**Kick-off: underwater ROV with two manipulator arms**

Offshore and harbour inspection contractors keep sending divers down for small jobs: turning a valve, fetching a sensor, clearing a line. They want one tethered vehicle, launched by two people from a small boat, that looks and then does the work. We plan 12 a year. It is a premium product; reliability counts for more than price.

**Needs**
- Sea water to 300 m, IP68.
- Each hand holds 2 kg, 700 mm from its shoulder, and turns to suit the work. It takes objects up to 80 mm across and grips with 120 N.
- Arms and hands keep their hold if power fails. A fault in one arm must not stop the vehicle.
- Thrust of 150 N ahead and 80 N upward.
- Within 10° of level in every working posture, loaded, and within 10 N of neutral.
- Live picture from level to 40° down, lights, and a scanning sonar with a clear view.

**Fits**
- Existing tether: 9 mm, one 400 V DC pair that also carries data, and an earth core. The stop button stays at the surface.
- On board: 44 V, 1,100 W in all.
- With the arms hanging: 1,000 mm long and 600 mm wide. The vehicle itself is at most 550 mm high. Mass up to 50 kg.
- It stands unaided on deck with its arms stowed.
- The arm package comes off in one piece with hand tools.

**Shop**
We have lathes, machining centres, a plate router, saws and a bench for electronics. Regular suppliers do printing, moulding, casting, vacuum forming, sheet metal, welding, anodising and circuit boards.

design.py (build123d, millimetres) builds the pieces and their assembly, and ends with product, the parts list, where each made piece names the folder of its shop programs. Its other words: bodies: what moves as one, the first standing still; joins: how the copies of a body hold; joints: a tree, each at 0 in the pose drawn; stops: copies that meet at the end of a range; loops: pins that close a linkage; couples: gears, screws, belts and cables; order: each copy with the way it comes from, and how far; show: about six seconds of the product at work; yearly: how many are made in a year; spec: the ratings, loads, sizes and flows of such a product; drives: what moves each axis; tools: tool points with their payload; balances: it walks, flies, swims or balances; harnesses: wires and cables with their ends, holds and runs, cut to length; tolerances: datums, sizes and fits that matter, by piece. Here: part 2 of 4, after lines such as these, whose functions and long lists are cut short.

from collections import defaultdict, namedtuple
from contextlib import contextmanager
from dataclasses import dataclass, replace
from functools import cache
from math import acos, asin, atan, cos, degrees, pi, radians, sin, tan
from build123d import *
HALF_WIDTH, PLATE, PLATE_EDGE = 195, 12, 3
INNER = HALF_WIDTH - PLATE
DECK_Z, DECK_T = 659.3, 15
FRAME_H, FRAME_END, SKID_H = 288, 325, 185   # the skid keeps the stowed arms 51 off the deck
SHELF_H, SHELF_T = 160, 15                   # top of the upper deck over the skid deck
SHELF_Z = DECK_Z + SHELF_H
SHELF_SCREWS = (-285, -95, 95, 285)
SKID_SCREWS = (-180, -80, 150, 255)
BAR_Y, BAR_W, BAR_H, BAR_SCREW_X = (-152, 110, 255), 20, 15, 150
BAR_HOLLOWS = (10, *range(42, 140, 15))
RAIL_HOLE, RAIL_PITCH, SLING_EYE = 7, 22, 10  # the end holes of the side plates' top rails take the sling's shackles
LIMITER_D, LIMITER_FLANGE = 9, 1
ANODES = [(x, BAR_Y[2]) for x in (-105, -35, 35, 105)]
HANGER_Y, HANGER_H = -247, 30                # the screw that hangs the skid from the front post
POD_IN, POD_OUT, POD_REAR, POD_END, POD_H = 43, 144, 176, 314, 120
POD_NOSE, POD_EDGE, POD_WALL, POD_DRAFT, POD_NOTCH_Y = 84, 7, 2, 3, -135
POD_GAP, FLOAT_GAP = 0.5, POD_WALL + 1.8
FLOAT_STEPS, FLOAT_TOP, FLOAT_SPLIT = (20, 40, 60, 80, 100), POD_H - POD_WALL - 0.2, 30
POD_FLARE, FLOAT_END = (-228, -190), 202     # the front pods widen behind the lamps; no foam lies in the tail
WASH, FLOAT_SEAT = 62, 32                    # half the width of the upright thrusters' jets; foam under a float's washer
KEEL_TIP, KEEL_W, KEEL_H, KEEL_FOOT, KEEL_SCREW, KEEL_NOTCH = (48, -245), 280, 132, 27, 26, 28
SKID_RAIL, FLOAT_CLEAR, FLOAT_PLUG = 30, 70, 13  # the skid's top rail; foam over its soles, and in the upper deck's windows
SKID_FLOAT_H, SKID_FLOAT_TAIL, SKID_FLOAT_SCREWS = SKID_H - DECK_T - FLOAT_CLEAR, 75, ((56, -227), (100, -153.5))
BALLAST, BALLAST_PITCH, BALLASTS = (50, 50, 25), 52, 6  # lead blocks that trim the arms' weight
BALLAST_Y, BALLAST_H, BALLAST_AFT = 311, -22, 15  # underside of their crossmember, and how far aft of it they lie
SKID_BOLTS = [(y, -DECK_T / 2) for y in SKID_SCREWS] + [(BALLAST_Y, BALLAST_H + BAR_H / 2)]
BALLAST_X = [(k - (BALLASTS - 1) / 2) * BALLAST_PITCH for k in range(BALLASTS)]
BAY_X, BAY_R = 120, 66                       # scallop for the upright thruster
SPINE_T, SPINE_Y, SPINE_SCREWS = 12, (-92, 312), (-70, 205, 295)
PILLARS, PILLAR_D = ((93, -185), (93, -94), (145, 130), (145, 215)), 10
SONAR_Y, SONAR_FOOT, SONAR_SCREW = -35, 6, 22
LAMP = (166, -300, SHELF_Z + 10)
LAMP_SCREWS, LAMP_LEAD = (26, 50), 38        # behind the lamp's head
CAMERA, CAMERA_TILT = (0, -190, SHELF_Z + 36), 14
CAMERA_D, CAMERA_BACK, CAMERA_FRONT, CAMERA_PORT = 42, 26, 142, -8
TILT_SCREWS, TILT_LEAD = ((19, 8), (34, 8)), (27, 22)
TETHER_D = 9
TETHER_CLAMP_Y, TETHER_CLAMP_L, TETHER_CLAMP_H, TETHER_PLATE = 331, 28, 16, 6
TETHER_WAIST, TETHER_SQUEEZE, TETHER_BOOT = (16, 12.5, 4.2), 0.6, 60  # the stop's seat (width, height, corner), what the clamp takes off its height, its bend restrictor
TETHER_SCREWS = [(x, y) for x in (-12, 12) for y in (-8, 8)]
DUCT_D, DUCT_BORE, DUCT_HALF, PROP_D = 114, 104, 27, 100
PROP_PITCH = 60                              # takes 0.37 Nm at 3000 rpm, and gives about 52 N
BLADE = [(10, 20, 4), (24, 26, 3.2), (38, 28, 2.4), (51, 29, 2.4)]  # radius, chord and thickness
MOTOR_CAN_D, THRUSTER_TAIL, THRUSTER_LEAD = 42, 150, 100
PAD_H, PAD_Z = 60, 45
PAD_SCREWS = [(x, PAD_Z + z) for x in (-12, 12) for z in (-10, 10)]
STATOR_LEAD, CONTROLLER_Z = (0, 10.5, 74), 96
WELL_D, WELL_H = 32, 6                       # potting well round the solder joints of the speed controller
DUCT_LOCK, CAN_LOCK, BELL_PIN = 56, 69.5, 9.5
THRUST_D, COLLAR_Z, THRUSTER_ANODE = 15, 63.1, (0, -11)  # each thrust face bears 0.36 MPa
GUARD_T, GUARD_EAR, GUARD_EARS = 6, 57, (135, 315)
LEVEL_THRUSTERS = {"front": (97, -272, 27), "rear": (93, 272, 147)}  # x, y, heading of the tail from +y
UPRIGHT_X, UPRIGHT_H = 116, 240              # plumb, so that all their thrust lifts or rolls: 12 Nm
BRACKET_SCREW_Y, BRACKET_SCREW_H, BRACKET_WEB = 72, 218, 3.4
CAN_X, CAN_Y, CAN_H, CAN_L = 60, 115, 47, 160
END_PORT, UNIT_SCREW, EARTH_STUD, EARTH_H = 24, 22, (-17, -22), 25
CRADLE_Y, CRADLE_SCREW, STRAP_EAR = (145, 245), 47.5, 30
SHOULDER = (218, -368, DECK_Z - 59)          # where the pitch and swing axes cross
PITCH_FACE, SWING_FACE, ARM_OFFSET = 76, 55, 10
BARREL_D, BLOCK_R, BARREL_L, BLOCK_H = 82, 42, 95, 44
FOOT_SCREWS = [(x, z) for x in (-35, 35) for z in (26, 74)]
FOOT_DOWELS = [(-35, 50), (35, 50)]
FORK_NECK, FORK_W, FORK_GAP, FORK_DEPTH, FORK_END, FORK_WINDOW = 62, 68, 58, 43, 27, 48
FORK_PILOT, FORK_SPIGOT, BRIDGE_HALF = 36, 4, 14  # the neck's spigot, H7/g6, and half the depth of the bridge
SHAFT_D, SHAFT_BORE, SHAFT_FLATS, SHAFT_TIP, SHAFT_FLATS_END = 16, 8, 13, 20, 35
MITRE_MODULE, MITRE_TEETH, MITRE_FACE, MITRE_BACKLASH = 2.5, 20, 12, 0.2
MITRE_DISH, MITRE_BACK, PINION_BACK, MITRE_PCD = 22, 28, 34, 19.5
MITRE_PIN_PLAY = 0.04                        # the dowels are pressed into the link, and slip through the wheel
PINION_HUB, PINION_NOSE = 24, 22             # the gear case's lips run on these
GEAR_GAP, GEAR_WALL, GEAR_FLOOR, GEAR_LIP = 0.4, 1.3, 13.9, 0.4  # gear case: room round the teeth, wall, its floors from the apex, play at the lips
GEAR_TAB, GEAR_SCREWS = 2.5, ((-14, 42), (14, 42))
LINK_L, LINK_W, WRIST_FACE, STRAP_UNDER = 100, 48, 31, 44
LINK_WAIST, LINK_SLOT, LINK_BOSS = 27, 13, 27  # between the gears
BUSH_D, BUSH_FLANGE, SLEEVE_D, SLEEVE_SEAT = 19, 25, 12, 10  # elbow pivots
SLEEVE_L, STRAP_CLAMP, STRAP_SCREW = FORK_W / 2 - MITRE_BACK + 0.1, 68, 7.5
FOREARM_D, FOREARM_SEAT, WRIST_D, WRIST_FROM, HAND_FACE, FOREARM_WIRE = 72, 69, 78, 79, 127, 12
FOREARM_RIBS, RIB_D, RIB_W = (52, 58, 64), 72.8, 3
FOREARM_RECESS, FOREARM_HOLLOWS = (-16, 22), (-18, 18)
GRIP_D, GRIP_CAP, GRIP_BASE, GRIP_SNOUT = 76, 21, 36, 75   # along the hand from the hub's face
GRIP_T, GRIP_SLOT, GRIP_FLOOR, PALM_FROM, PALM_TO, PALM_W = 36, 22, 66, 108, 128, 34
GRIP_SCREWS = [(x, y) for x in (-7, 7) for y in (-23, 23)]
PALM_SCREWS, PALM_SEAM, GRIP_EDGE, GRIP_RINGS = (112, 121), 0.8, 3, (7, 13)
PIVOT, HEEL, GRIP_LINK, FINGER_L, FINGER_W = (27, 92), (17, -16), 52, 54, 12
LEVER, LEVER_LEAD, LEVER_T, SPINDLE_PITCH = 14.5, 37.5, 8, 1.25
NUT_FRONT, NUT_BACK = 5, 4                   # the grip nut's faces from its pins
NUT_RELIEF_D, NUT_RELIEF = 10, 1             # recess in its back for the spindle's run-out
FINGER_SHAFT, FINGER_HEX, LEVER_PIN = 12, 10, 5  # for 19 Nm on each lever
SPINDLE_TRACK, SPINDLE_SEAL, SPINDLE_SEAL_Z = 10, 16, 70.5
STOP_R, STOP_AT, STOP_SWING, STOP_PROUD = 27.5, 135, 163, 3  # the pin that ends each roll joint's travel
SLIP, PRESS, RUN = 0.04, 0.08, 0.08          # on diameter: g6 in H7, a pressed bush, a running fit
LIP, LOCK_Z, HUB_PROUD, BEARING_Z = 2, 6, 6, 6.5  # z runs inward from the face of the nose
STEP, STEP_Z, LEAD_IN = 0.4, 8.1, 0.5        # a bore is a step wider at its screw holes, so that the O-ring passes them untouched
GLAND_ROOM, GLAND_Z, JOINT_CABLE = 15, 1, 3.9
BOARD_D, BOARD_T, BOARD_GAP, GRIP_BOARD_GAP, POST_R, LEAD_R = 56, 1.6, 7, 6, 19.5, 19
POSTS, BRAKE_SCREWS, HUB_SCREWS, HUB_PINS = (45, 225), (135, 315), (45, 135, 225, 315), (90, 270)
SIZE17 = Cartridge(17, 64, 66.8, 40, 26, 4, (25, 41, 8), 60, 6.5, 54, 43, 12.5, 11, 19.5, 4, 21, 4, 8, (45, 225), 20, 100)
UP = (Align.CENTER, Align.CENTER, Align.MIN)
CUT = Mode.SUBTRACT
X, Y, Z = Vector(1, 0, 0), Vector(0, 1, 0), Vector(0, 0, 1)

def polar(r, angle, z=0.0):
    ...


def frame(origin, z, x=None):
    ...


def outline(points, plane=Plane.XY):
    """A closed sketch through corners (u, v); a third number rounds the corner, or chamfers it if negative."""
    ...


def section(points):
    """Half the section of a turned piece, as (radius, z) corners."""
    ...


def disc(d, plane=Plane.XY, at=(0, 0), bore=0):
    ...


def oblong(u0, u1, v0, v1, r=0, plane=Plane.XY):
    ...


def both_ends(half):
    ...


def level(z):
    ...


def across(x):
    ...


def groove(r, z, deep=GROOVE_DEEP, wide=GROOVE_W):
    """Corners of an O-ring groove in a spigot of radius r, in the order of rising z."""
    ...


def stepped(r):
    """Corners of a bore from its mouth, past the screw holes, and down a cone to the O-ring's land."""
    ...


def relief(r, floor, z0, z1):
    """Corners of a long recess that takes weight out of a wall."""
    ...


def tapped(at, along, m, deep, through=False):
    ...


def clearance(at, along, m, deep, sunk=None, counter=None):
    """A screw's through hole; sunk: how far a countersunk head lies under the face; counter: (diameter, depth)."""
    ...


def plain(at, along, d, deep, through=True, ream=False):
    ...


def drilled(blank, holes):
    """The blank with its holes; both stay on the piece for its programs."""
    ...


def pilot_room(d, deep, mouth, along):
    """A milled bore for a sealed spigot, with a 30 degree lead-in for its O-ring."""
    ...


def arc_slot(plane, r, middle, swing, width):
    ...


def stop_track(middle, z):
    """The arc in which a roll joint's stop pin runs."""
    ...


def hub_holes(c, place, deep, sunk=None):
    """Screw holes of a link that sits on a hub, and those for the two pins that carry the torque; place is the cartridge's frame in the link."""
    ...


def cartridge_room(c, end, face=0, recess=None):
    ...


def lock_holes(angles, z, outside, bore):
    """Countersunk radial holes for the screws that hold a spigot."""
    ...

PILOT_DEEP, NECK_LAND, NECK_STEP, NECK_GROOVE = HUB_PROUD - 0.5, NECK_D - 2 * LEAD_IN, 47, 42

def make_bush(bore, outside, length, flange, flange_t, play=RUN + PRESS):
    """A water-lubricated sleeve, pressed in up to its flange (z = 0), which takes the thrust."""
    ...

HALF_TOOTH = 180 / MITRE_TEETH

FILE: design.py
def mitre_tooth(cone):
    """A tooth's outline at the heel, as (height over the pitch cone, width): spherical involutes of 20 degrees."""
    pitch, addendum = radians(45), atan(MITRE_MODULE / cone)
    base = asin(sin(pitch) * cos(radians(20)))
    involute = lambda a: acos(cos(a) / cos(base)) / sin(base) - acos(tan(base) / tan(a)) if a > base else 0
    half = (pi * MITRE_MODULE - MITRE_BACKLASH) / (2 * MITRE_MODULE * MITRE_TEETH) + involute(pitch)
    flank = []
    for a in [pitch - 1.5 * addendum] + [base + (pitch + addendum - base) * k / 6 for k in range(7)]:
        v = polar(sin(a), degrees(half - involute(a)), cos(a))
        flank.append((cone * (v.X - v.Z) / (v.X + v.Z), cone * v.Y / sin(pitch) / (v.X + v.Z)))
    return flank + [(h, -w) for h, w in reversed(flank)]


def make_mitre_gear(pinion):
    """The apex of the pitch cone is the origin; a tooth lies on +x."""
    m, lean = MITRE_MODULE, sin(radians(45))
    cone = m * MITRE_TEETH / 2 / lean
    toe, tooth = 1 - MITRE_FACE / cone, mitre_tooth(cone)
    root, dish = ((cone - 1.25 * m) * lean, (cone + 1.25 * m) * lean), LINK_BOSS / 2 + 0.5
    back = [(PINION_HUB / 2, MITRE_BACK), (PINION_HUB / 2, PINION_BACK), (0, PINION_BACK)] if pinion else [(0, MITRE_BACK)]
    with BuildPart() as one:
        loft([outline([(h * k, w * k) for h, w in tooth], Plane(Vector(1, 0, 1) * cone * lean * k, x_dir=(1, 0, -1), z_dir=(1, 0, 1))) for k in (toe + 0.005, 0.995)], ruled=True)
    with BuildPart() as p:
        revolve(section([(0, MITRE_DISH), (dish, MITRE_DISH), (dish, sum(root) * toe - dish), (root[0] * toe, root[1] * toe), root, (sum(root) - MITRE_BACK, MITRE_BACK), *back]), Axis.Z)
        with PolarLocations(0, MITRE_TEETH):
            add(one.part)
        if pinion:
            extrude(disc(PINION_NOSE, level(GEAR_FLOOR), bore=SHAFT_D + 3), MITRE_DISH - GEAR_FLOOR)
        with BuildSketch():
            if pinion:
                Circle((SHAFT_D + SLIP) / 2)
                Rectangle(SHAFT_FLATS + SLIP, 20, mode=Mode.INTERSECT)
            else:
                Circle(SLEEVE_D / 2)
                with Locations(*[polar(MITRE_PCD / 2, a - HALF_TOOTH) for a in HUB_SCREWS]):
                    Circle((4 + MITRE_PIN_PLAY) / 2)
        extrude(amount=PINION_BACK, mode=CUT)
    return p.part


def gear_room(gap, back):
    """Half the section of what lies within gap of a mitre gear's teeth, up to the plane back."""
    pitch, addendum = MITRE_MODULE * MITRE_TEETH / 2, MITRE_MODULE * sin(radians(45))
    toe, r, z = 1 - MITRE_FACE * sin(radians(45)) / pitch, pitch + addendum, pitch - addendum
    floor, slant = max(z * toe - gap, GEAR_FLOOR), 0.45 * gap
    return section([(0, floor), (r + gap - (z - slant - floor) * r / z, floor), (r + gap, z - slant), (r + gap, z + slant), (r + gap + z + slant - back, back), (0, back)])


def make_gear_case(way):
    """Half of the shell that keeps the grease on the mitre gears and the silt off them, in the fork's frame; way is -1 for the front half.
    Its lips run on the pinion's hubs and the link's boss, and the fork's cheek closes it behind the wheel."""
    rooms = []
    for gap, wheel_back in ((GEAR_GAP + GEAR_WALL, FORK_GAP / 2 - 0.2), (GEAR_GAP, FORK_GAP / 2)):
        with BuildPart() as room:
            revolve(gear_room(gap, MITRE_BACK + gap), Axis.Z)
            revolve(gear_room(gap, wheel_back).rotate(Axis.Y, 90), Axis.X)
        rooms.append(room.part)
    with BuildPart() as p:
        add(rooms[0])
        for x, z in GEAR_SCREWS:
            extrude(outline([(x - 4, MITRE_BACK - 1), (x + 4, MITRE_BACK - 1), (x + 4, z + 4, 3), (x - 4, z + 4, 3)], Plane.XZ.offset(-BRIDGE_HALF)), GEAR_TAB, dir=Y)
        add(rooms[1], mode=CUT)
        extrude(disc(PINION_HUB + 2 * GEAR_LIP, level(MITRE_BACK)), 3, mode=CUT)
        extrude(disc(PINION_NOSE + 2 * GEAR_LIP), MITRE_DISH, mode=CUT)
        extrude(disc(LINK_BOSS + 2 * GEAR_LIP, Plane.YZ), MITRE_DISH, mode=CUT)
        for side in (-1, 1):
            extrude(oblong(-BUSH_FLANGE / 2 - 0.3, BUSH_FLANGE / 2 + 0.3, 0, MITRE_BACK, plane=across(side * MITRE_BACK)), side * 2, mode=CUT)  # passes the pivot bushes' flanges
        split(bisect_by=Plane.XZ, keep=Keep.BOTTOM)
        if way < 0:
            mirror(about=Plane.XZ, mode=Mode.REPLACE)
    return drilled(p.part, [clearance((x, way * BRIDGE_HALF, z), Y * way, 3, GEAR_TAB) for x, z in GEAR_SCREWS])


WRIST_HUB = Pos(LINK_L, 0, -WRIST_FACE)


def make_elbow_link():
    """x runs from the elbow to the wrist, z toward the crook. Two ears between the gears, a block, and a strap under the wrist drive."""
    half, end, top, boss, seat = LINK_W / 2, LINK_L + LINK_W / 2, -WRIST_FACE - 0.5, LINK_BOSS / 2 - 0.5, MITRE_BACK - SLEEVE_SEAT - 0.2
    with BuildPart() as p:
        extrude(outline([(6, boss, boss), (-boss, boss, boss - 0.5), (-boss, -9, 11), (12, -20), (58, -STRAP_UNDER, 20), (end, -STRAP_UNDER), (end, top), (58, top, 5), (58, 22, 3), (52, 22, 3),
                         (41, -2, 5), (18, -2, 9)], Plane.XZ), half, both=True)
        extrude(outline([(-20, -half), (end, -half, half), (end, half, half), (-20, half)], level(-50)), 100, mode=Mode.INTERSECT)
        for way in (-1, 1):
            extrude(oblong(-30, 32, way * LINK_WAIST / 2, way * 30), 50, both=True, mode=CUT)
        extrude(disc(LINK_BOSS, Plane.XZ.offset(-MITRE_DISH)), MITRE_DISH + MITRE_BACK)
        extrude(oblong(-30, 51, -LINK_SLOT / 2, LINK_SLOT / 2, 6.2), 50, both=True, mode=CUT)
        for way in (-1, 1):
            extrude(disc(SLEEVE_D, Plane.XZ.offset(way * seat)), way * 20, mode=CUT)
        add(pilot_room(SIZE17.hub, PILOT_DEEP, (LINK_L, 0, top), -Z), mode=CUT)
    return drilled(p.part, hub_holes(SIZE17, WRIST_HUB, STRAP_UNDER - WRIST_FACE - HUB_PROUD, sunk=0) + [plain((LINK_L, 0, -STRAP_UNDER), Z, GLAND_ROOM, 7)._replace(sink=GLAND_ROOM + 1.6)]
                   + [tapped((0, way * seat, 0), -Y * way, 6, seat - LINK_SLOT / 2, True) for way in (-1, 1)]
                   + [plain((v.X, MITRE_DISH, v.Y), -Y, 4, 6, False, True) for v in (polar(MITRE_PCD / 2, a) for a in HUB_SCREWS)]
                   + [tapped((STRAP_CLAMP, way * STRAP_SCREW, -STRAP_UNDER), Z, 3, 7) for way in (-1, 1)]
                   + [plain((58, way * 15.2, z), -X, 12, deep, False) for way in (-1, 1) for z, deep in ((-20.2, 20), (-7, 12), (6.2, 7))])  # for weight


def make_strap_cover():
    """Clamps the elbow's cable under the strap, and guards its bend into the wrist's hub; z = 0 on the strap."""
    r, mouth = JOINT_CABLE / 2, STRAP_CLAMP - 5
    with BuildPart() as p:
        extrude(outline([(mouth, -13, 3), (LINK_L + 13, -13, 13), (LINK_L + 13, 13, 13), (mouth, 13, 3)]), 9)
        fillet(p.faces().sort_by(Axis.Z)[-1].edges(), 2)
        extrude(oblong(STRAP_CLAMP + 5, LINK_L + 10, -10, 10, 9), 7.5, mode=CUT)
        extrude(outline([(-r, -1), (r, -1), (r, JOINT_CABLE, r), (-r, JOINT_CABLE, r)], across(mouth)), 12, mode=CUT)
    return drilled(p.part, [clearance((STRAP_CLAMP, way * STRAP_SCREW, 9), -Z, 3, 9, counter=(6, 5)) for way in (-1, 1)])


WRIST_DRIVE = Pos(0, 0, -WRIST_FACE)
HAND_DRIVE = frame((HAND_FACE, 0, 0), -X, Z)
WRIST_LOCKS = (90, 180, 270)
FOREARM_TURNED = [(8, 53), (46, RIB_D / 2), *[(x, r) for rib in FOREARM_RIBS for r, x in relief(RIB_D / 2, FOREARM_D / 2, rib - RIB_W, rib)],
                  (FOREARM_RIBS[-1] + RIB_W, RIB_D / 2), (FOREARM_RIBS[-1] + RIB_W, FOREARM_D / 2), (WRIST_FROM, FOREARM_D / 2), (WRIST_FROM, (FOREARM_SEAT - SLIP) / 2), (HAND_FACE - LIP, (FOREARM_SEAT - SLIP) / 2, -0.4),
                  *[(HAND_FACE - z, r) for r, z in stepped(SIZE17.bore / 2)],
                  *[(x, r) for r, x in relief(SIZE17.bore / 2, FOREARM_D / 2 - 2, WRIST_FROM - 3, 43)], (41, SIZE17.bore / 2), (41, 0)]


def make_forearm():
    """x runs from the wrist bend axis (z) to the hand. One bore takes the bend drive, the other the roll drive."""
    r = FOREARM_D / 2
    with BuildPart() as p:
        extrude(outline([(-r - 0.5, -r - 0.5, r + 0.5), (HAND_FACE, -r - 0.5), (HAND_FACE, r + 0.5), (-r - 0.5, r + 0.5, r + 0.5)], level(r + 0.5)), -2 * r - 1)
        revolve(outline([*FOREARM_TURNED, (HAND_FACE + 5, 0), (HAND_FACE + 5, 53)]), Axis.X, mode=CUT)
        extrude(oblong(-40, 37, -40, 40, plane=level(LIP - WRIST_FACE)), -10, mode=CUT)
        revolve(cartridge_room(SIZE17, r + 0.5, -WRIST_FACE, FOREARM_RECESS), Axis.Z, mode=CUT)
    round_tube = [Vector(0, cos(radians(a)), sin(radians(a))) for a in SIZE17.lock_angles]
    return drilled(p.part, lock_holes(WRIST_LOCKS, LOCK_Z - WRIST_FACE, FOREARM_D + 1, SIZE17.bore)
                   + [plain(X * (HAND_FACE - LOCK_Z) + v * FOREARM_SEAT / 2, -v, 3.4, 3) for v in round_tube] + [plain((41, 0, FOREARM_WIRE), -X, 12, 10)]
                   + [plain((41, y, 0), -X, 25, 32) for y in FOREARM_HOLLOWS])


def make_wrist_collar():
    """In the frame of the wrist roll drive."""
    length = HAND_FACE - WRIST_FROM
    with BuildPart() as p:
        revolve(section([(FOREARM_SEAT / 2, 0), (WRIST_D / 2, 0, 2), (WRIST_D / 2, length, 3.5), (FOREARM_SEAT / 2, length, -0.4),
                         *relief(FOREARM_SEAT / 2, WRIST_D / 2 - 1.6, length - 5, 12)]), Axis.Z)
    drains = [plain(polar(WRIST_D / 2, 180, z), X, 2.5, 2) for z in (14, length - 7)]
    return drilled(p.part, lock_holes(SIZE17.lock_angles, LOCK_Z, WRIST_D, FOREARM_SEAT) + drains)


# ---------------------------------------------------------------- gripper: z from the hub's face to the tips, y the way it opens
HAND_HUB = frame((0, 0, -HUB_PROUD), -Z, X)
GRIP_LOCK, GRIP_MOTOR, GRIP_VENT = 28, (27, 68), (23, 11)


def make_grip_housing():
    bore, rim = SIZE17.bore / 2, GRIP_BASE - 3
    with BuildPart() as p:
        revolve(section([(5, 0), (SIZE17.hub / 2, 0), (SIZE17.hub / 2, -PILOT_DEEP, -0.5), (GRIP_D / 2 - 3, -PILOT_DEEP), (GRIP_D / 2 - 3, -2), (GRIP_D / 2, -2, -1),
                         *[corner for z in GRIP_RINGS for corner in relief(GRIP_D / 2, GRIP_D / 2 - 0.4, z, z + 2)], (GRIP_D / 2, rim, -0.3),
                         (bore + STEP, rim, -0.4), (bore + STEP, GRIP_LOCK - 2), (bore, GRIP_LOCK - 3.1), *relief(bore, GRIP_D / 2 - 2, GRIP_CAP - 1, 6), (bore, 5), (5, 5)]), Axis.Z)
        extrude(stop_track(90 - STOP_AT, -PILOT_DEEP), STOP_PROUD, dir=Z, mode=CUT)
    return drilled(p.part, hub_holes(SIZE17, HAND_HUB, 5, sunk=0) + lock_holes(SIZE17.lock_angles, GRIP_LOCK, GRIP_D, SIZE17.bore))


def make_grip_cap():
    """Closes the housing; its snout holds the spindle motor and the shaft seal."""
    r, (back, front) = (SIZE17.bore - SLIP) / 2, GRIP_MOTOR
    with BuildPart() as p:
        revolve(section([(12, GRIP_CAP, -0.5), (r, GRIP_CAP, -0.5), *groove(r, GRIP_CAP + 1.5), (r, GRIP_LOCK - 2.5), (r + STEP, GRIP_LOCK - 1.8), (r + STEP, GRIP_BASE - 3),
                         (GRIP_D / 2, GRIP_BASE - 3), (GRIP_D / 2, GRIP_BASE, -1.5), (14 - SLIP / 2, GRIP_BASE), (14 - SLIP / 2, GRIP_BASE + 5), (12.7, GRIP_BASE + 5), (12.7, GRIP_SNOUT, -1),
                         (SPINDLE_SEAL / 2, GRIP_SNOUT, -0.5), (SPINDLE_SEAL / 2, SPINDLE_SEAL_Z), (SPINDLE_TRACK / 2 + 0.15, SPINDLE_SEAL_Z), (SPINDLE_TRACK / 2 + 0.15, front), (11.05, front),
                         (11.05, back + 2), (12.3, back + 2), (12.3, back), (12, back)]), Axis.Z)
    return drilled(p.part, [tapped(polar(SIZE17.bore / 2 + STEP, a, GRIP_LOCK), polar(-1, a), 3, 6) for a in SIZE17.lock_angles]
                   + [tapped((x, y, GRIP_BASE), -Z, 4, 8.5) for x, y in GRIP_SCREWS] + [tapped(polar(POST_R, -a, GRIP_CAP), Z, 2.5, 5.5) for a in POSTS]
                   + [tapped((*GRIP_VENT, GRIP_BASE), -Z, 4, GRIP_BASE - GRIP_CAP, True)] + [plain(polar(21.5, a, GRIP_CAP), Z, 10, 8, False) for a in (-16, 48, 163, 197, 228)])  # for weight


def make_motor_nut():
    """M24 x 1 ring that clamps the spindle motor against the snout's shoulder."""
    with BuildPart() as p:
        revolve(section([(7, 0), (12, 0, -0.6), (12, 5, -0.6), (7, 5)]), Axis.Z)
    return drilled(p.part, [plain((x, 0, 0), Z, 2, 5) for x in (-9, 9)])


def make_spindle():
    """The seal's lip passes over the thread untouched, and climbs a cone to its track."""
    front, track = GRIP_MOTOR[1], SPINDLE_TRACK / 2
    with BuildPart() as p:
        revolve(section([(0, front - 12), (4, front - 12), (4, front + 0.2), (track, front + 0.2), (track, GRIP_SNOUT - 1.4), (4, GRIP_SNOUT + 0.6), (4, PALM_FROM - 1, -0.7), (0, PALM_FROM - 1)]), Axis.Z)
    return p.part


def make_spindle_motor():
    with BuildPart() as p:
        revolve(section([(0, GRIP_MOTOR[0]), (11, GRIP_MOTOR[0]), (11, GRIP_MOTOR[1], -0.5), (4.04, GRIP_MOTOR[1]), (4.04, GRIP_MOTOR[1] - 12.1), (0, GRIP_MOTOR[1] - 12.1)]), Axis.Z)
    return p.part


def make_grip_body():
    half = [(30, GRIP_BASE), (52, 64, 12), (52, 92, 8), (38, 104, 8), (PALM_W / 2, 104, 5), (PALM_W / 2, PALM_TO, 4)]
    face, cheek = GRIP_T / 2, (GRIP_T - GRIP_SLOT) / 2
    with BuildPart() as p:
        extrude(outline(both_ends(half), Plane.YZ), face, both=True)
        fillet(p.edges().filter_by(Plane.YZ), GRIP_EDGE)
        for way in (-1, 1):
            extrude(arc_slot(Plane((way * face, 0, PALM_FROM - 30), x_dir=Y, z_dir=X), 26, 90, 24, 3.6), PALM_SEAM, both=True, mode=CUT)
        extrude(oblong(-GRIP_SLOT / 2, GRIP_SLOT / 2, -60, 60, plane=level(GRIP_FLOOR)), 80, mode=CUT)
        extrude(disc(28, level(GRIP_BASE)), GRIP_SNOUT - GRIP_BASE + 1, mode=CUT)
    return drilled(p.part, [clearance((x, y, GRIP_FLOOR), -Z, 4, GRIP_FLOOR - GRIP_BASE) for x, y in GRIP_SCREWS]
                   + [plain((face, way * PIVOT[0], PIVOT[1]), -X, FINGER_SHAFT, GRIP_T, ream=True) for way in (-1, 1)]
                   + [plain((face, way * (PIVOT[0] + HEEL[0]), PIVOT[1] + HEEL[1]), -X, 5.1, GRIP_T, ream=True) for way in (-1, 1)]
                   + [clearance((way * face, 0, z), -X * way, 3, cheek, counter=(6, 3.5)) for way in (-1, 1) for z in PALM_SCREWS])


def make_palm():
    """Ties the cheeks together, and stops the nut when the fingers are wide open."""
    with BuildPart() as p:
        extrude(outline([(-PALM_W / 2, PALM_FROM), (PALM_W / 2, PALM_FROM), (PALM_W / 2, PALM_TO, 4), (-PALM_W / 2, PALM_TO, 4)], Plane.YZ), GRIP_SLOT / 2, both=True)
    return drilled(p.part, [tapped((way * GRIP_SLOT / 2, 0, z), -X * way, 3, 8.5) for way in (-1, 1) for z in PALM_SCREWS])


def make_grip_nut():
    """Slides between the cheeks; its two pins work the levers. It has room to pull on after the fingers have met."""
    half, length = GRIP_SLOT / 2 - 0.1, NUT_BACK + NUT_FRONT
    with BuildPart() as p:
        extrude(oblong(-half, half, -17, 17, 1, level(-NUT_BACK)), length)
        for way in (-1, 1):
            extrude(oblong(-LEVER_T / 2 - 0.8, LEVER_T / 2 + 0.8, way * 6, way * 25, 2.2, level(-NUT_BACK)), length, mode=CUT)
        extrude(disc(NUT_RELIEF_D, level(-NUT_BACK)), NUT_RELIEF, mode=CUT)
    return drilled(p.part, [tapped((0, 0, NUT_FRONT), -Z, 8, length - NUT_RELIEF, True)]
                   + [plain((half, way * (PIVOT[0] - LEVER), 0), -X, 4, 2 * half, ream=True) for way in (-1, 1)])


def make_lever():
    """Origin on its shaft (x); the fork points to -y."""
    with BuildPart() as p:
        extrude(outline([(10, -10.5, 8.5), (10, 10.5, 8.5), (-8, 9.5, 8), (-20, 4.5, 2), (-20, -4.5, 2), (-8, -9.5, 8)], Plane.YZ), LEVER_T / 2, both=True)
        extrude(oblong(-25, -12, -2.05, 2.05, 2.05, Plane.YZ), LEVER_T / 2, both=True, mode=CUT)
    return drilled(p.part, [plain((LEVER_T / 2, 0, 0), -X, FINGER_SHAFT, LEVER_T, ream=True), plain((0, 10, 0), -Y, LEVER_PIN, 19.6, False, True)])


def make_finger_shaft():
    """Along z. Hexagons at both ends drive the inner links."""
    shoulder = GRIP_T / 2 + 0.3
    with BuildPart() as p:
        extrude(disc(FINGER_SHAFT - RUN), shoulder, both=True)
        with BuildSketch():
            RegularPolygon((FINGER_HEX - SLIP) / 2, 6, major_radius=False)
        extrude(amount=shoulder + 3.9, both=True)
    return drilled(p.part, [tapped((0, 0, way * (shoulder + 3.9)), -Z * way, 5, 10) for way in (-1, 1)]
                   + [plain(polar(FINGER_SHAFT / 2, LEVER_LEAD), polar(-1, LEVER_LEAD), LEVER_PIN, FINGER_SHAFT, ream=True)])


def make_inner_link():
    """Flat in x-y, from the shaft to the knuckle along +y."""
    with BuildPart() as p:
        extrude(outline([(-8, -17, 6), (8, -17, 6), (11, 4, 9), (5, 13, 8), (5.5, GRIP_LINK + 6, 5), (-5.5, GRIP_LINK + 6, 5), (-5, 13, 8), (-11, 4, 9)]), 4)
        with BuildSketch():
            RegularPolygon(FINGER_HEX / 2, 6, major_radius=False)
        extrude(amount=4, mode=CUT)
    return drilled(p.part, [plain((0, GRIP_LINK, 4), -Z, 6.05, 4, ream=True), plain((0, -11, 4), -Z, 3, 4)])


def make_outer_link():
    """Origin on its pin (x); forked round the finger's heel."""
    half = GRIP_SLOT / 2 - 0.2
    with BuildPart() as p:
        extrude(outline([(-5.5, -6, 5), (9, -6, 6), (9, GRIP_LINK - 14, 20), (5, GRIP_LINK + 5.5, 4.5), (-5.5, GRIP_LINK + 5.5, 5)], Plane.YZ), half, both=True)
        extrude(oblong(-FINGER_W / 2 - 0.2, FINGER_W / 2 + 0.2, GRIP_LINK - 13, 80, 3.5, Plane.XZ), 12, both=True, mode=CUT)
    return drilled(p.part, [plain((half, 0, z), -X, d, 2 * half, ream=True) for z, d in ((0, 5), (GRIP_LINK, 5.1))])


def make_finger():
    """Origin on the knuckle pin (x): heel, curved blade and flat tip. The vee across the tip keeps a bar from swinging."""
    pad, vee = -PIVOT[0], FINGER_L - 6.5
    with BuildPart() as p:
        extrude(outline([(-5, -2, 4), (HEEL[0], HEEL[1] - 7, 4.5), (HEEL[0] + 7, HEEL[1], 4.5), (5, 3, 10), (2, 21, 24), (pad + 6, 42, 6), (pad + 4, FINGER_L, 1), (pad, FINGER_L),
                         (pad, vee + 5), (pad + 2.2, vee, 3.2), (pad, vee - 5), (pad, 38, 6), (-5, 18, 22)], Plane.YZ), FINGER_W / 2, both=True)
        extrude(disc(11, Plane.YZ), GRIP_T / 2, both=True)
    return drilled(p.part, [plain((GRIP_T / 2, 0, 0), -X, 6, GRIP_T, ream=True), plain((FINGER_W / 2, *HEEL), -X, 5, FINGER_W, ream=True)])


# ---------------------------------------------------------------- thruster: z from the duct's middle to the tail, y toward the pad
def thruster_frame(kind, side):
    if kind == "upright":
        return frame((side * UPRIGHT_X, 0, DECK_Z + UPRIGHT_H), -Z, Y * side)
    x, y, heading = LEVEL_THRUSTERS[kind]
    tail = polar(1, 90 - side * heading)
    return frame((side * x, y, SHELF_Z - SHELF_T - PAD_H), tail, Z.cross(tail))


def make_duct():
    """Nozzle, three struts, motor shroud and mounting pad in one."""
    r, bore = DUCT_D / 2, DUCT_BORE / 2
    with BuildPart() as p:
        revolve(section([(bore + 0.5, -DUCT_HALF), (r - 1.5, -DUCT_HALF), (r, 10, 60), (r, DUCT_HALF, 1.4), (bore + 1.5, DUCT_HALF, 1.4), (bore, 12, 40)]), Axis.Z)
        revolve(section([(0, 6), (14, 6), (MOTOR_CAN_D / 2, 12, 6), (MOTOR_CAN_D / 2, 62), (0, 62)]), Axis.Z)
        for a in (90, 210, 330):
            with BuildSketch(Plane(polar(15, a, 17), x_dir=Z, z_dir=polar(1, a))):
                SlotOverall(14, 4)
            extrude(amount=bore - 12.5)
        extrude(oblong(-6, 6, DUCT_HALF + 2, 61, 5.5, Plane.XZ.offset(-15)), 20 - PAD_H)
        extrude(oblong(-18, 18, DUCT_HALF - 5, 62, 5, Plane.XZ.offset(-PAD_H)), 5.5)
        extrude(oblong(-17, 17, DUCT_HALF + 2, 61, 5, Plane.XZ.offset(-PAD_H)), 13)
        for a in GUARD_EARS:
            extrude(disc(7, level(-DUCT_HALF), polar(GUARD_EAR, a)), 12)
        revolve(section([(0, 0), (8, 0), (8, 9), (13, 9), (18.6, 14), (18.6, 62), (0, 62)]), Axis.Z, mode=CUT)
    return drilled(p.part, [plain((x, PAD_H, z), -Y, 3.3, 13) for x, z in PAD_SCREWS] + [plain(polar(GUARD_EAR, a, -DUCT_HALF), Z, 2.3, 12) for a in GUARD_EARS]
                   + lock_holes((0, 180), DUCT_LOCK, MOTOR_CAN_D, 36.6))


def make_guard():
    with BuildPart() as p:
        with BuildSketch():
            Circle(DUCT_D / 2 - 1.5)
            Circle(DUCT_BORE / 2 + 0.5, mode=CUT)
            with PolarLocations(41, 4, 45):
                Rectangle(26, 2.4)
            Circle(29.5)
            Circle(27.5, mode=CUT)
            with Locations(*[polar(GUARD_EAR, a) for a in GUARD_EARS]):
                Circle(3.5)
                Circle(1.6, mode=CUT)
        extrude(amount=GUARD_T)
    return p.part


def make_propeller(hand):
    """Three broad blades; hand is 1 for right-handed, -1 for left-handed."""
    with BuildPart() as blade:
        for r, chord, thick in BLADE:
            with BuildSketch(Plane((r, 0, -6), x_dir=Y, z_dir=X)):
                SlotOverall(chord, thick, rotation=hand * degrees(atan(PROP_PITCH / (2 * pi * r))))
        loft()
        Cylinder(PROP_D / 2, 60, rotation=(0, 0, 180), mode=Mode.INTERSECT)
    with BuildPart() as p:
        revolve(section([(0, -17), (14.5, -17, 4), (14.5, 4), (0, 4)]), Axis.Z)
        with PolarLocations(0, 3, 90):
            add(blade.part)
        with BuildSketch(level(-17)):
            Circle(3.1)
            with Locations((4.6, 0)):
                Rectangle(4, 8, mode=CUT)
        extrude(amount=21, mode=CUT)
    return p.part


def make_thruster_base():
    """Bearing tube for the stator in front, spigot for the can behind."""
    with BuildPart() as p:
        revolve(section([(4.5, 23, -0.3), (6, 23, -0.3), (6, 45), (7, 45), (7, 51), (18.4, 51, -0.6), (18.4, 62), (MOTOR_CAN_D / 2, 62), (MOTOR_CAN_D / 2, 64), (17.95, 64),
                         (17.95, 74, -0.5), (14.2, 74), (14.2, 62), (4.5, 62, -0.3)]), Axis.Z)
    return drilled(p.part, [tapped(polar(18.4, a, DUCT_LOCK), polar(-1, a), 3, 7) for a in (0, 180)] + [plain((*STATOR_LEAD[:2], 62), -Z, 5.5, 11)]
                   + [tapped(polar(18, a, CAN_LOCK), polar(-1, a), 3, 4, True) for a in range(0, 360, 90)] + [tapped((*THRUSTER_ANODE, 62), -Z, 3, 5.5)])


def make_thruster_can():
    """The potted speed controller slides in with its cable in the slot; slot and hole flood the can, so that the water cools it from both sides."""
    with BuildPart() as p:
        revolve(section([(18, 64, -0.4), (MOTOR_CAN_D / 2, 64), (MOTOR_CAN_D / 2, THRUSTER_TAIL, 6), (0, THRUSTER_TAIL), (0, THRUSTER_TAIL - 6), (18, THRUSTER_TAIL - 6)]), Axis.Z)
        extrude(oblong(-3.5, 3.5, 55, THRUSTER_LEAD + 3.5, 3.5, Plane.XZ), -MOTOR_CAN_D, mode=CUT)
    return drilled(p.part, [plain((0, MOTOR_CAN_D / 2, 130), -Y, 5, 4)] + lock_holes((0, 180), CAN_LOCK, MOTOR_CAN_D, 36))

def make_thruster_shaft():
    with BuildPart() as p:
        revolve(section([(0, -26), (3, -26, -0.7), (3, 73, -0.4), (0, 73)]), Axis.Z)
        extrude(oblong(2.5, 4, -4, 4, plane=level(-26)), 30, mode=CUT)
    return drilled(p.part, [plain((0, 3, BELL_PIN), -Y, 2, 6), plain((3, 0, CAN_LOCK), -X, 2, 6)])


def make_thruster_bush():
    """The bore closes by the interference."""
    return make_bush(6, 9, 8, THRUST_D, 1)


def make_thrust_collar():
    """Runs on the rear bush's flange; its pin goes in through a screw hole of the base."""
    with BuildPart() as p:
        revolve(section([(3, COLLAR_Z), (THRUST_D / 2, COLLAR_Z, -0.3), (THRUST_D / 2, COLLAR_Z + 2), (6, COLLAR_Z + 2), (6, CAN_LOCK + 3, -0.3), (3, CAN_LOCK + 3)]), Axis.Z)
    return drilled(p.part, [plain((6, 0, CAN_LOCK), -X, 2.1, 12)])


def make_thruster_stator():
    """Cast in epoxy, with a spigot that takes its leads through the base."""
    with BuildPart() as p:
        extrude(disc(27, level(23), bore=12 + SLIP), 22)
        extrude(disc(5.4, level(45), STATOR_LEAD[:2]), STATOR_LEAD[2] - 45)
    return p.part


def make_magnet_bell():
    bore = (6 + SLIP) / 2
    with BuildPart() as p:
        revolve(section([(bore, 4), (6.5, 4), (6.5, 15), (17.5, 15, -1), (17.5, 42), (14, 42), (14, 18), (THRUST_D / 2, 18), (THRUST_D / 2, 21.8), (bore, 21.8)]), Axis.Z)
    return drilled(p.part, [plain((0, 6.5, BELL_PIN), -Y, 2 + PRESS, 13)])


def make_speed_controller():
    """The motor's leads are soldered on the floor of its well, which is then cast full through the can's slot, tail down."""
    with BuildPart() as p:
        extrude(disc(35.8, level(CONTROLLER_Z - WELL_H)), WELL_H + 20)
        extrude(disc(WELL_D, level(CONTROLLER_Z)), -WELL_H, mode=CUT)
    return p.part


def make_potting():
    with BuildPart() as p:
        extrude(disc(WELL_D, level(CONTROLLER_Z)), 0.5 - WELL_H)
    return p.part


def make_thruster_bracket():
    """Holds the left upright thruster on the side plate; origin under the vehicle's middle, on the skid deck."""
    pad, reach, low, high = UPRIGHT_X + PAD_H, BRACKET_SCREW_Y + 8, UPRIGHT_H - PAD_Z - 17, UPRIGHT_H - PAD_Z + 18
    with BuildPart() as p:
        extrude(outline(both_ends([(24, low, 8), (reach, BRACKET_SCREW_H - 14, 8), (reach, BRACKET_SCREW_H + 8, 7), (reach - 18, BRACKET_SCREW_H + 8, 5), (reach - 22, high, 4)]), across(pad)),
                INNER - pad, dir=X)
        for way in (-1, 1):
            extrude(disc(14, across(INNER), (way * BRACKET_SCREW_Y, BRACKET_SCREW_H)), -12)
    return drilled(p.part, [clearance((INNER, y, UPRIGHT_H - z), -X, 4, INNER - pad, counter=(9, INNER - pad - BRACKET_WEB)) for y, z in PAD_SCREWS]
                   + [plain((INNER, way * BRACKET_SCREW_Y, BRACKET_SCREW_H), -X, 3.3, 12) for way in (-1, 1)])


# ---------------------------------------------------------------- frame: plates lie in x-y, with x along the vehicle and y up from the skid deck
def make_side_plate():
    with BuildPart() as p:
        extrude(outline(both_ends([(290, 0, 10), (FRAME_END, 95, 200), (FRAME_END, 222, 80), (248, FRAME_H, 80)])), PLATE)
        fillet(p.edges().filter_by(Plane.XY), PLATE_EDGE)
        extrude(outline(both_ends([(266, 20, 12), (294, 100, 80), (294, 134, 10), (58, 134, 8), (58, 182, 8)])), PLATE, mode=CUT)
        extrude(oblong(-58, 58, 214, 258, 8), PLATE, mode=CUT)
        for way in (-1, 1):
            extrude(outline([(way * 92, 176, 8), (way * 286, 176, 8), (way * 282, 218, 40), (way * 232, 255, 40), (way * 92, 255, 8)]), PLATE, mode=CUT)
    return drilled(p.part, [clearance((y, SHELF_H - SHELF_T / 2, PLATE), -Z, 6, PLATE) for y in SHELF_SCREWS] + [plain((y, BAR_H / 2, PLATE), -Z, LIMITER_D, PLATE) for y in BAR_Y]
                   + [clearance((way * BRACKET_SCREW_Y, BRACKET_SCREW_H, PLATE), -Z, 4, PLATE) for way in (-1, 1)]
                   + [plain((k * RAIL_PITCH, FRAME_H - 14, PLATE), -Z, SLING_EYE if abs(k) == 9 else RAIL_HOLE, PLATE) for k in range(-9, 10)] + [tapped((HANGER_Y, 0, PLATE / 2), Y, 5, 16.3)])


def make_skid_side():
    """The ledge at its nose takes the hanger's head."""
    with BuildPart() as p:
        extrude(outline([(-262, 0, 8), (-256, -HANGER_H, 2), (-235, -HANGER_H, 5.5), (-238, -SKID_H, 4), (288, -SKID_H, 20), (328, 0, 8)]), PLATE)
        sill = 35 - SKID_H
        extrude(outline([(-208, -SKID_RAIL, 16), (-195, sill, 16), (-52, sill, 16), (-52, -SKID_RAIL, 16)]), PLATE, mode=CUT)
        extrude(oblong(-20, 92, sill, -SKID_RAIL, 16), PLATE, mode=CUT)
        extrude(outline([(124, -SKID_RAIL, 16), (124, sill, 16), (260, sill, 16), (280, -SKID_RAIL, 16)]), PLATE, mode=CUT)
    rail = [30 + k * RAIL_PITCH for k in range(-10, 11)]
    return drilled(p.part, [plain((y, h, PLATE), -Z, LIMITER_D, PLATE) for y, h in SKID_BOLTS] + [plain((y, 17 - SKID_H, PLATE), -Z, RAIL_HOLE, PLATE) for y in rail]
                   + [plain((y, -19, PLATE), -Z, RAIL_HOLE, PLATE) for y in rail if min(abs(y - s) for s in SKID_SCREWS) > 9]
                   + [clearance((HANGER_Y, 0, PLATE / 2), -Y, 5, HANGER_H)])


def make_limiter():
    """Takes the preload of a screw through a plastic plate; z = 0 on the plate's outer face."""
    r = LIMITER_D / 2 - 0.05
    with BuildPart() as p:
        revolve(section([(3.2, -PLATE), (r, -PLATE), (r, 0), (6.5, 0), (6.5, LIMITER_FLANGE), (3.2, LIMITER_FLANGE)]), Axis.Z)
    return p.part


def pitch_frame(side):
    return frame((side * (SHOULDER[0] - PITCH_FACE), *SHOULDER[1:]), -X * side, Y)


DECK_CABLE, DECK_SKIN, DECK_POCKETS = (166, -258), 2.5, ((-392, -344), (-322, -232))
RAIL_POCKETS = ((-70, 98), (160, 240))


def tie_holes(x, y):
    """Two holes with a bridge between them for a cable tie."""
    return [plain((x + way, y, 0), -Z, 4.5, SHELF_T) for way in (-5, 5)]


def make_skid_deck():
    """z = 0 on top. Its nose carries both shoulders, and is waisted so that they can swing past; pockets underneath save weight."""
    with BuildPart() as p:
        extrude(outline(both_ends([(141, -410, 5), (141, -312, 12), (INNER, -284, 5), (INNER, 265, 5)])), -DECK_T)
        for y in (-352, -282):
            extrude(oblong(-42, 42, y - 17, y + 17, 12), -DECK_T, mode=CUT)
        extrude(outline(both_ends([(135, -222, 9), (95, -163, 9)])), -DECK_T, mode=CUT)
        first, middle, last = BAR_Y
        extrude(outline(both_ends([(165, first + 8, 12), (165, middle - 10, 9), (BAR_SCREW_X - 10, middle - 10, 8), (BAR_SCREW_X - 10, middle + 10, 8), (165, middle + 10, 9), (165, last - 10, 12)])),
                -DECK_T, mode=CUT)
        extrude(oblong(-52, 52, -402, -232, 9, level(-DECK_T)), DECK_T - DECK_SKIN, mode=CUT)
        for way in (-1, 1):
            extrude(outline([(way * 145, -222, 7), (way * 163, -222, 7), (way * 163, -165, 7), (way * 106, -165, 7)], level(-DECK_T)), DECK_T - DECK_SKIN, dir=Z, mode=CUT)
            for y0, y1 in DECK_POCKETS:
                extrude(oblong(way * 60, way * 132, y0, y1, 9, level(-DECK_T)), DECK_T - DECK_SKIN, mode=CUT)
            for y0, y1 in RAIL_POCKETS:
                extrude(oblong(way * 168, way * 200, y0, y1, 7, level(-DECK_T)), DECK_T - DECK_SKIN, mode=CUT)
    foot = lambda side, x, z: (side * (SHOULDER[0] - PITCH_FACE - z), SHOULDER[1] + x, 0)
    holes = [tapped((x, y, -DECK_T), Z, 5, 10) for x, y in ANODES]
    for side in (-1, 1):
        holes += [clearance(foot(side, x, z), -Z, 6, DECK_T, counter=(11, 6.5)) for x, z in FOOT_SCREWS] + [plain(foot(side, x, z), -Z, 5.1, DECK_T) for x, z in FOOT_DOWELS]
        holes += [clearance((side * BAR_SCREW_X, y, 0), -Z, 6, DECK_T) for y in BAR_Y] + [tapped((side * INNER, y, -DECK_T / 2), -X * side, 6, 15 if y < BAR_Y[0] or y >= BAR_Y[2] else 18, BAR_Y[0] < y < BAR_Y[2]) for y in SKID_SCREWS]
        holes += [plain((side * DECK_CABLE[0], DECK_CABLE[1], 0), -Z, 20, DECK_T)] + [tapped((side * x, y, -DECK_T), Z, 5, 10) for x, y in SKID_FLOAT_SCREWS]
        holes += [plain((side * 96, (y0 + y1) / 2, 0), -Z, 5, DECK_T) for y0, y1 in DECK_POCKETS]  # let the air out of the pockets
    return drilled(p.part, holes)


def make_crossmember(taps=((BAR_SCREW_X, 6), (KEEL_SCREW, 5)), hollows=BAR_HOLLOWS):
    """In each half, taps: place and size of the upright threads; hollows: cross holes that save weight."""
    with BuildPart() as p:
        Box(2 * INNER, BAR_W, BAR_H, align=UP)
    return drilled(p.part, [tapped((side * INNER, 0, BAR_H / 2), -X * side, 6, 15) for side in (-1, 1)] + [tapped((side * x, 0, 0), Z, m, BAR_H, True) for side in (-1, 1) for x, m in taps]
                   + [plain((side * x, BAR_W / 2, BAR_H / 2), -Y, 10, BAR_W) for side in (-1, 1) for x in hollows])


def make_ballast_bar():
    return make_crossmember([(x, 5) for x in BALLAST_X if x > 0], ())


def make_ballast():
    """z = 0 on the bar."""
    with BuildPart() as p:
        with Locations((0, -BALLAST_AFT)):
            Box(*BALLAST, align=UP)
        fillet(p.edges(), 2)
    return drilled(p.part, [clearance((0, 0, BALLAST[2]), -Z, 5, BALLAST[2])])


def make_anode():
    with BuildPart() as p:
        revolve(section([(2.75, 0), (12, 0), (11, 8, 2), (2.75, 8)]), Axis.Z)
    return p.part


# Cable ties under the upper deck, on the left side
SHELF_TIES = {"nose": [(16, -62)], "front": [(33, -76)], "lamp": [(50, -62), (152, -172)], "arm": [(67, -76), (171, -205)], "rear": [(70, 170)]}
SHELF_WINDOWS = ((24, 84, 184, 290), (124, 168, 64, 116), (106, 168, -150, -72), (56, 132, -304, -268),
                 (118, 168, 142, 203), (47, 82, -176, -96), (50, 90, -251, -198))  # under the cans and floats
CAMERA_SLOT = (-32, -8, -140, -92)


def make_upper_deck():
    """z = 0 on top. Thrusters hang under it; cans, floats, camera and lamps stand on it."""
    with BuildPart() as p:
        extrude(outline(both_ends([(38, CAMERA[1] - 4, 9), (38, -335, 4), (148, -335, 4), (148, LAMP[1] + 1, 6), (INNER, LAMP[1] + 1), (INNER, 305, 4), (148, TETHER_CLAMP_Y + 16, 10)])), -SHELF_T)
        extrude(oblong(*CAMERA_SLOT, 9), -SHELF_T, mode=CUT)
        for side in (-1, 1):
            for x0, x1, y0, y1 in SHELF_WINDOWS:
                extrude(oblong(side * x0, side * x1, y0, y1, 9), SHELF_T, dir=-Z, mode=CUT)
            extrude(outline([(side * 14, -48, 9), (side * 170, -48, 9), (side * 170, 50, 9), (side * 112, 50, 9), (side * 112, 104, 9), (side * 14, 104, 9)]), -SHELF_T, mode=CUT)
    down = lambda x, y, m: clearance((x, y, 0), -Z, m, SHELF_T)
    holes = [down(0, y, 5) for y in SPINE_SCREWS] + [down(x, CAMERA[1] + y, 4) for x, y in TILT_SCREWS]
    holes += [plain((TILT_LEAD[0], CAMERA[1] + TILT_LEAD[1], 0), -Z, 12, SHELF_T)]
    holes += [down(x - CAN_X, TETHER_CLAMP_Y + y, 5) for x, y in TETHER_SCREWS]
    for side in (-1, 1):
        holes += [tapped((side * INNER, y, -SHELF_T / 2), -X * side, 6, 20) for y in SHELF_SCREWS] + [down(side * x, y, 5) for x, y in PILLARS]
        holes += [down(side * LAMP[0], LAMP[1] + y, 4) for y in LAMP_SCREWS] + [plain((side * LAMP[0], LAMP[1] + LAMP_LEAD, 0), -Z, 12, SHELF_T)]
        holes += [tapped((side * CAN_X + way * CRADLE_SCREW, y, 0), -Z, 5, SHELF_T, True) for way in (-1, 1) for y in CRADLE_Y]
        holes += [clearance((thruster_frame(kind, side) * Pos(x, PAD_H + SHELF_T, z)).position - Z * SHELF_Z, -Z, 4, SHELF_T, counter=(9, 6)) for kind in LEVEL_THRUSTERS for x, z in PAD_SCREWS]
        holes += [hole for ties in SHELF_TIES.values() for x, y in ties for hole in tie_holes(side * x, y)]
    return drilled(p.part, holes)


def make_spine():
    """Stands between the fairings and carries the sonar; y up from the upper deck."""
    front, rear = SPINE_Y
    with BuildPart() as p:
        extrude(outline([(front, 0), (rear, 0), (rear - 4, POD_H, POD_NOSE), (SONAR_Y + 12, POD_H), (SONAR_Y + 12, 98, 4), (95, 108, 9), (95, 30, 9), (SONAR_Y - 12, 30, 9),
                         (SONAR_Y - 12, POD_H), (front + 4, POD_H, POD_EDGE)]), SPINE_T / 2, both=True)
        extrude(outline([(112, 24, 9), (286, 24, 9), (276, 104, 56), (112, 104, 9)]), SPINE_T / 2, both=True, mode=CUT)
    return drilled(p.part, [tapped((y, 0, 0), Y, 5, 17) for y in SPINE_SCREWS] + [tapped((SONAR_Y + way * SONAR_SCREW, POD_H, 0), -Y, 4, 13) for way in (-1, 1)])


def pod_side(inset, foot=0):
    """The fairing seen from the side, or what lies inset from its skin."""
    lean = tan(radians(POD_DRAFT))
    end, top = POD_END - inset, POD_H - inset
    return both_ends([(end - foot * lean, foot), (end - top * lean, top, POD_NOSE - inset)])


def pod_plan(inset):
    """The left fairing seen from above: notched for the camera, scalloped for the upright thruster."""
    bay, notch = BAY_R + inset, POD_IN + inset
    shift = inset * tan(atan((POD_REAR - POD_OUT) / (POD_FLARE[1] - POD_FLARE[0])) / 2)
    return [(-20, POD_NOTCH_Y + notch), (notch, POD_NOTCH_Y + notch, notch - 6), (notch, -340), (POD_OUT - inset, -340),
            (POD_OUT - inset, POD_FLARE[0] + shift, 20 + inset), (POD_REAR - inset, POD_FLARE[1] + shift, 40 - inset), (POD_REAR - inset, -bay, 40 - inset),
            (BAY_X - bay, -bay, bay - 1), (BAY_X - bay, bay, bay - 1), (POD_REAR - inset, bay, 40 - inset), (POD_REAR - inset, 340), (-20, 340)]


@cache
def pod_body(inset, foot=-8):
    """The left fairing as a solid, run on past its trim lines; inset by the wall it is the forming tool."""
    with BuildPart() as p:
        extrude(outline(pod_plan(inset + foot * tan(radians(POD_DRAFT))), level(foot)), POD_H + 20, taper=POD_DRAFT)
        extrude(outline(pod_side(inset, foot=foot), across(-5)), 200, mode=Mode.INTERSECT)
        crown = [f for f in p.faces() if abs(f.normal_at().X) < 1e-6 and f.normal_at().Z > -0.5 and (f.center().Z > POD_H - 5 or abs(f.center().Y) > 230)]
        rim = [e for f in crown for e in f.edges() if sum(any(e.is_same(k) for k in g.edges()) for g in crown) == 1 and e.center().X > -4 and e.center().Z > foot + 1]
        fillet(rim, POD_EDGE - inset)
    return p.part


FLOOD_SLOT, POD_VENTS = (66, 122, 8, 20), ((185, 62), (230, 62))
POD_SEAMS, SEAM_W, SEAM_DEEP = (29, 37), 2.4, 0.5
TAIL_HATCH = (CAN_X - 42, CAN_X + 42, -25, 88, 20)  # lets a hand at the tether's plug and the cans' test plugs


def make_fairing(side):
    """z = 0 on the upper deck. Open toward the spine; slots and vents let it flood."""
    with BuildPart() as p:
        add(pod_body(0))
        add(pod_body(POD_WALL), mode=CUT)
        extrude(oblong(SPINE_T / 2 + POD_GAP, 200, -340, 340, plane=level(POD_GAP)), 140, mode=Mode.INTERSECT)
        extrude(oblong(*FLOOD_SLOT, 5, Plane.XZ.offset(POD_END - 10)), 20, mode=CUT)
        extrude(oblong(*TAIL_HATCH, Plane.XZ.offset(-POD_END)), 40, mode=CUT)
        for z in POD_SEAMS:
            extrude(oblong(0, POD_REAR, z - SEAM_W / 2, z + SEAM_W / 2, plane=Plane.XZ.offset(POD_END - z * tan(radians(POD_DRAFT)) - SEAM_DEEP)), 2, mode=CUT)
        if side < 0:
            mirror(about=Plane.YZ, mode=Mode.REPLACE)
    return drilled(p.part, [plain((side * x, y, POD_H), -Z, 6, POD_WALL + 1) for x, y in PILLARS] + [plain((side * POD_REAR, y, z), -X * side, 11, 8) for y, z in POD_VENTS])


# What the floats leave free over the upper deck: (x from, x to, y from, y to, height)
FLOAT_POCKETS = {"Front": [(-20, 80, -86, 60, 8), (139, 165, -185, -159, 8), (-20, 80, -46, 60, 80)],          # cable ties, cables
                 "Rear": [(-20, 102, 0, CAN_Y - 2, 94), (-20, CAN_X + 45, 0, 292, 70), (24, 96, 0, 292, 83), (36, 84, 0, 292, 91),  # glands, can
                          (-20, CAN_X + 57, CRADLE_Y[0] - 11, CRADLE_Y[0] + 11, 98)]}  # strap


def make_pod_float(end, side):
    """Fills the fairing, in steps that follow its draft. It sits on two pillars at the front and on one at the rear, and pads round them bear under the roof;
    the front ones also plug the deck's windows."""
    y0, y1 = (-340, FLOAT_SPLIT) if end == "Front" else (FLOAT_SPLIT + 1, FLOAT_END)
    with BuildPart() as p:
        for height in (*FLOAT_STEPS, POD_H):
            extrude(outline(pod_plan(round(FLOAT_GAP + height * tan(radians(POD_DRAFT))))), height)
        extrude(outline(pod_side(FLOAT_GAP, foot=-8), Plane.YZ), 200, mode=Mode.INTERSECT)
        for pillar in PILLARS:
            extrude(disc(24, level(FLOAT_TOP), pillar), -5)
        extrude(oblong(SPINE_T / 2 + 1.5, 200, y0, y1), POD_H, mode=Mode.INTERSECT)
        for *area, height in FLOAT_POCKETS[end]:
            extrude(oblong(*area, 10.5), height, mode=CUT)
        for u0, u1, v0, v1 in SHELF_WINDOWS:
            if y0 < v1 < 0:
                extrude(oblong(u0 + 2, u1 - 2, v0 + 2, min(v1 - 2, -BAY_R - 16), 15), -FLOAT_PLUG)
        if side < 0:
            mirror(about=Plane.YZ, mode=Mode.REPLACE)
    return drilled(p.part, [plain((side * x, y, 0), Z, PILLAR_D + 0.5, FLOAT_TOP) for x, y in PILLARS if y0 < y < y1])


def make_keel_float():
    """Straddles the first crossmember, in the still water between the thrusters' jets; z = 0 on the skid deck."""
    with BuildPart() as p:
        extrude(outline(both_ends([(KEEL_W / 2, -WASH, 15), (*KEEL_TIP, 25)])), KEEL_H, dir=Z)
        extrude(oblong(5 - INNER, INNER - 5, -218, -WASH, 12), KEEL_FOOT)
        fillet([e for e in p.edges().filter_by(Axis.Z) if abs(e.center().Y + 218) < 0.01 and abs(e.center().X) < KEEL_W / 2], 10.5)
        extrude(oblong(TILT_LEAD[0] - 14, TILT_LEAD[0] + 14, -185, -110, 10.5, level(KEEL_H)), -16, mode=CUT)  # for the tilt actuator's cable
        extrude(oblong(-CAMERA_D / 2 - 3, CAMERA_D / 2 + 3, KEEL_TIP[1] - 20, CAMERA[1] - 22, 10.5, level(KEEL_H)), -KEEL_NOTCH, mode=CUT)  # for the camera, tilted right down
        extrude(oblong(-INNER, INNER, BAR_Y[0] - BAR_W / 2 - 1, BAR_Y[0] + BAR_W / 2 + 1), BAR_H, mode=CUT)
        for way in (-1, 1):
            extrude(disc(22, level(BAR_H + FLOAT_SEAT), (way * KEEL_SCREW, BAR_Y[0])), KEEL_H, mode=CUT)
    return drilled(p.part, [clearance((way * KEEL_SCREW, BAR_Y[0], BAR_H), Z, 5, FLOAT_SEAT) for way in (-1, 1)])


def make_skid_float():
    """Carries the arms, from as close behind the shoulders as they allow; z = 0 under the deck. Plugs fill the deck's pockets, and two channels take the arms' cables.
    Below the skid's top rail it tapers away from the windows."""
    nose = SHOULDER[1] + BLOCK_R + 4
    with BuildPart() as p:
        extrude(outline(both_ends([(140, nose, 12), (140, -280, 11), (INNER - 2, -280, 12), (INNER - 2, -WASH, 15)])), SKID_FLOAT_H, dir=-Z)
        for way in (-1, 1):
            extrude(outline([(way * INNER, -210), (way * INNER, 1 - WASH), (way * SKID_FLOAT_TAIL, 1 - WASH)], level(DECK_T - SKID_RAIL)), SKID_FLOAT_H, dir=-Z, mode=CUT)
        extrude(outline(both_ends([(163, BAR_Y[0] + 10, 12), (163, -WASH, 15)])), DECK_T - 0.5, dir=Z)
        extrude(outline(both_ends([(131, -220, 9), (94, -165, 9)])), DECK_T - 0.5, dir=Z)
        for x0, x1, y0, y1 in ((-130, -88, nose + 2, -274), (-49, 49, -263, -234), (88, 130, nose + 2, -274)):
            extrude(oblong(x0, x1, y0, y1, 14), DECK_T - DECK_SKIN - 0.5)
        for way in (-1, 1):
            channel = [(64, -335), (64, -250, 43), (190, -250), (190, -266), (84, -266, 23), (84, -335)]
            extrude(outline([(way * x, *rest) for x, *rest in channel], level(-42)), 42, dir=Z, mode=CUT)
            extrude(oblong(way * (BAR_SCREW_X - 9), way * INNER, BAR_Y[0] - 9, BAR_Y[0] + 9, 8), 7, dir=-Z, mode=CUT)
            for x, y in SKID_FLOAT_SCREWS:
                extrude(disc(22, level(-FLOAT_SEAT), (way * x, y)), -SKID_FLOAT_H, mode=CUT)
    return drilled(p.part, [clearance((way * x, y, 0), -Z, 5, FLOAT_SEAT) for way in (-1, 1) for x, y in SKID_FLOAT_SCREWS])


def make_pillar():
    length = POD_H - POD_WALL
    with BuildPart() as p:
        revolve(section([(0, 0), (PILLAR_D / 2, 0, -0.5), (PILLAR_D / 2, length, -0.5), (0, length)]), Axis.Z)
    return drilled(p.part, [tapped((0, 0, 0), Z, 5, 17), tapped((0, 0, length), -Z, 5, 12)])


def make_sonar_foot():
    with BuildPart() as p:
        revolve(section([(8, 0), (34, 0), (34, SONAR_FOOT, -1.5), (8, SONAR_FOOT)]), Axis.Z)
    return drilled(p.part, [clearance((0, way * SONAR_SCREW, SONAR_FOOT), -Z, 4, SONAR_FOOT, sunk=0.1) for way in (-1, 1)]
                   + [tapped(polar(28, a, SONAR_FOOT), -Z, 3, SONAR_FOOT, True) for a in HUB_SCREWS])


def make_sonar():
    """Body with its connector turret and sunk blanking plug, and the transducer's fluted boot on top."""
    with BuildPart() as p:
        revolve(section([(0, 0), (32, 0), (32, 34, -1.5), (23, 34), (23, 60), (24, 60), (24, 66, 2), (0, 66)]), Axis.Z)
        extrude(disc(24, level(4), polar(36, 165)), 32)
        with Locations((0, 0, 38)), PolarLocations(24.5, 12):
            Cylinder(2.5, 21, align=UP, mode=CUT)
        extrude(disc(11, Plane.XZ.offset(30), (0, 14)), 3, mode=CUT)
    return drilled(p.part, [clearance(polar(28, a, 34), -Z, 3, 34, counter=(6, 14)) for a in HUB_SCREWS])


def make_lamp():
    """Shines toward -y; the head overhangs the deck's edge."""
    with BuildPart() as p:
        revolve(outline([(0, -16), (11, -16), (12, -18), (15, -18, -1), (15, -6, -2), (9.5, -6), (9.5, 58, 3), (0, 58)]), Axis.Y)
        extrude(oblong(-7, 7, 20, 56, 2, level(-10)), 8)
    return drilled(p.part, [plain((0, y, -10), Z, 4, 7) for y in LAMP_SCREWS])


def make_lamp_lens():
    with BuildPart() as p:
        revolve(section([(0, 0), (10.9, 0), (10.9, 1), (6, 3.5, 10), (0, 3.5)]), Axis.Z)
    return p.part


def make_tether_clamp(upper):
    """Half of the block that closes round the waist of the tether's stop; origin on the tether, y up."""
    y0, y1 = (0, TETHER_CLAMP_H) if upper else (END_PORT - CAN_H, 0)
    with BuildPart() as p:
        extrude(oblong(-19, 19, y0, y1), TETHER_CLAMP_L / 2, both=True)
        with BuildSketch():
            RectangleRounded(*TETHER_WAIST)
        extrude(amount=TETHER_CLAMP_L / 2, both=True, mode=CUT)
    return drilled(p.part, [clearance((x, y1, z), -Y, 5, y1 - y0) for x, z in TETHER_SCREWS])


def make_tether_plate():
    """Takes the clamp's four screws under the deck, so that no thread in plastic bears the tether's pull."""
    with BuildPart() as p:
        Box(40, 30, TETHER_PLATE, align=UP)
    return drilled(p.part, [tapped((x, y, 0), Z, 5, TETHER_PLATE, True) for x, y in TETHER_SCREWS])


def make_tether_stop():
    """Moulded on the tether with its aramid braid cast in. The collars lead the pull into the frame, the squeezed flats the twist, and the tapered tail spreads a bend."""
    waist, end, (wide, high, corner) = TETHER_CLAMP_L / 2 + 0.1, TETHER_CLAMP_L / 2 + 4, TETHER_WAIST
    r, collar = TETHER_D / 2, 11
    with BuildPart() as p:
        with BuildSketch():
            RectangleRounded(wide, high + TETHER_SQUEEZE, corner)
            Circle(r, mode=CUT)
        extrude(amount=waist, both=True)
        revolve(section([(r, -end), (collar, -end, -1), (collar, -waist), (r, -waist)]), Axis.Z)
        revolve(section([(r, waist), (collar, waist), (collar, end), (r + 1, end + TETHER_BOOT), (r, end + TETHER_BOOT)]), Axis.Z)
    return p.part
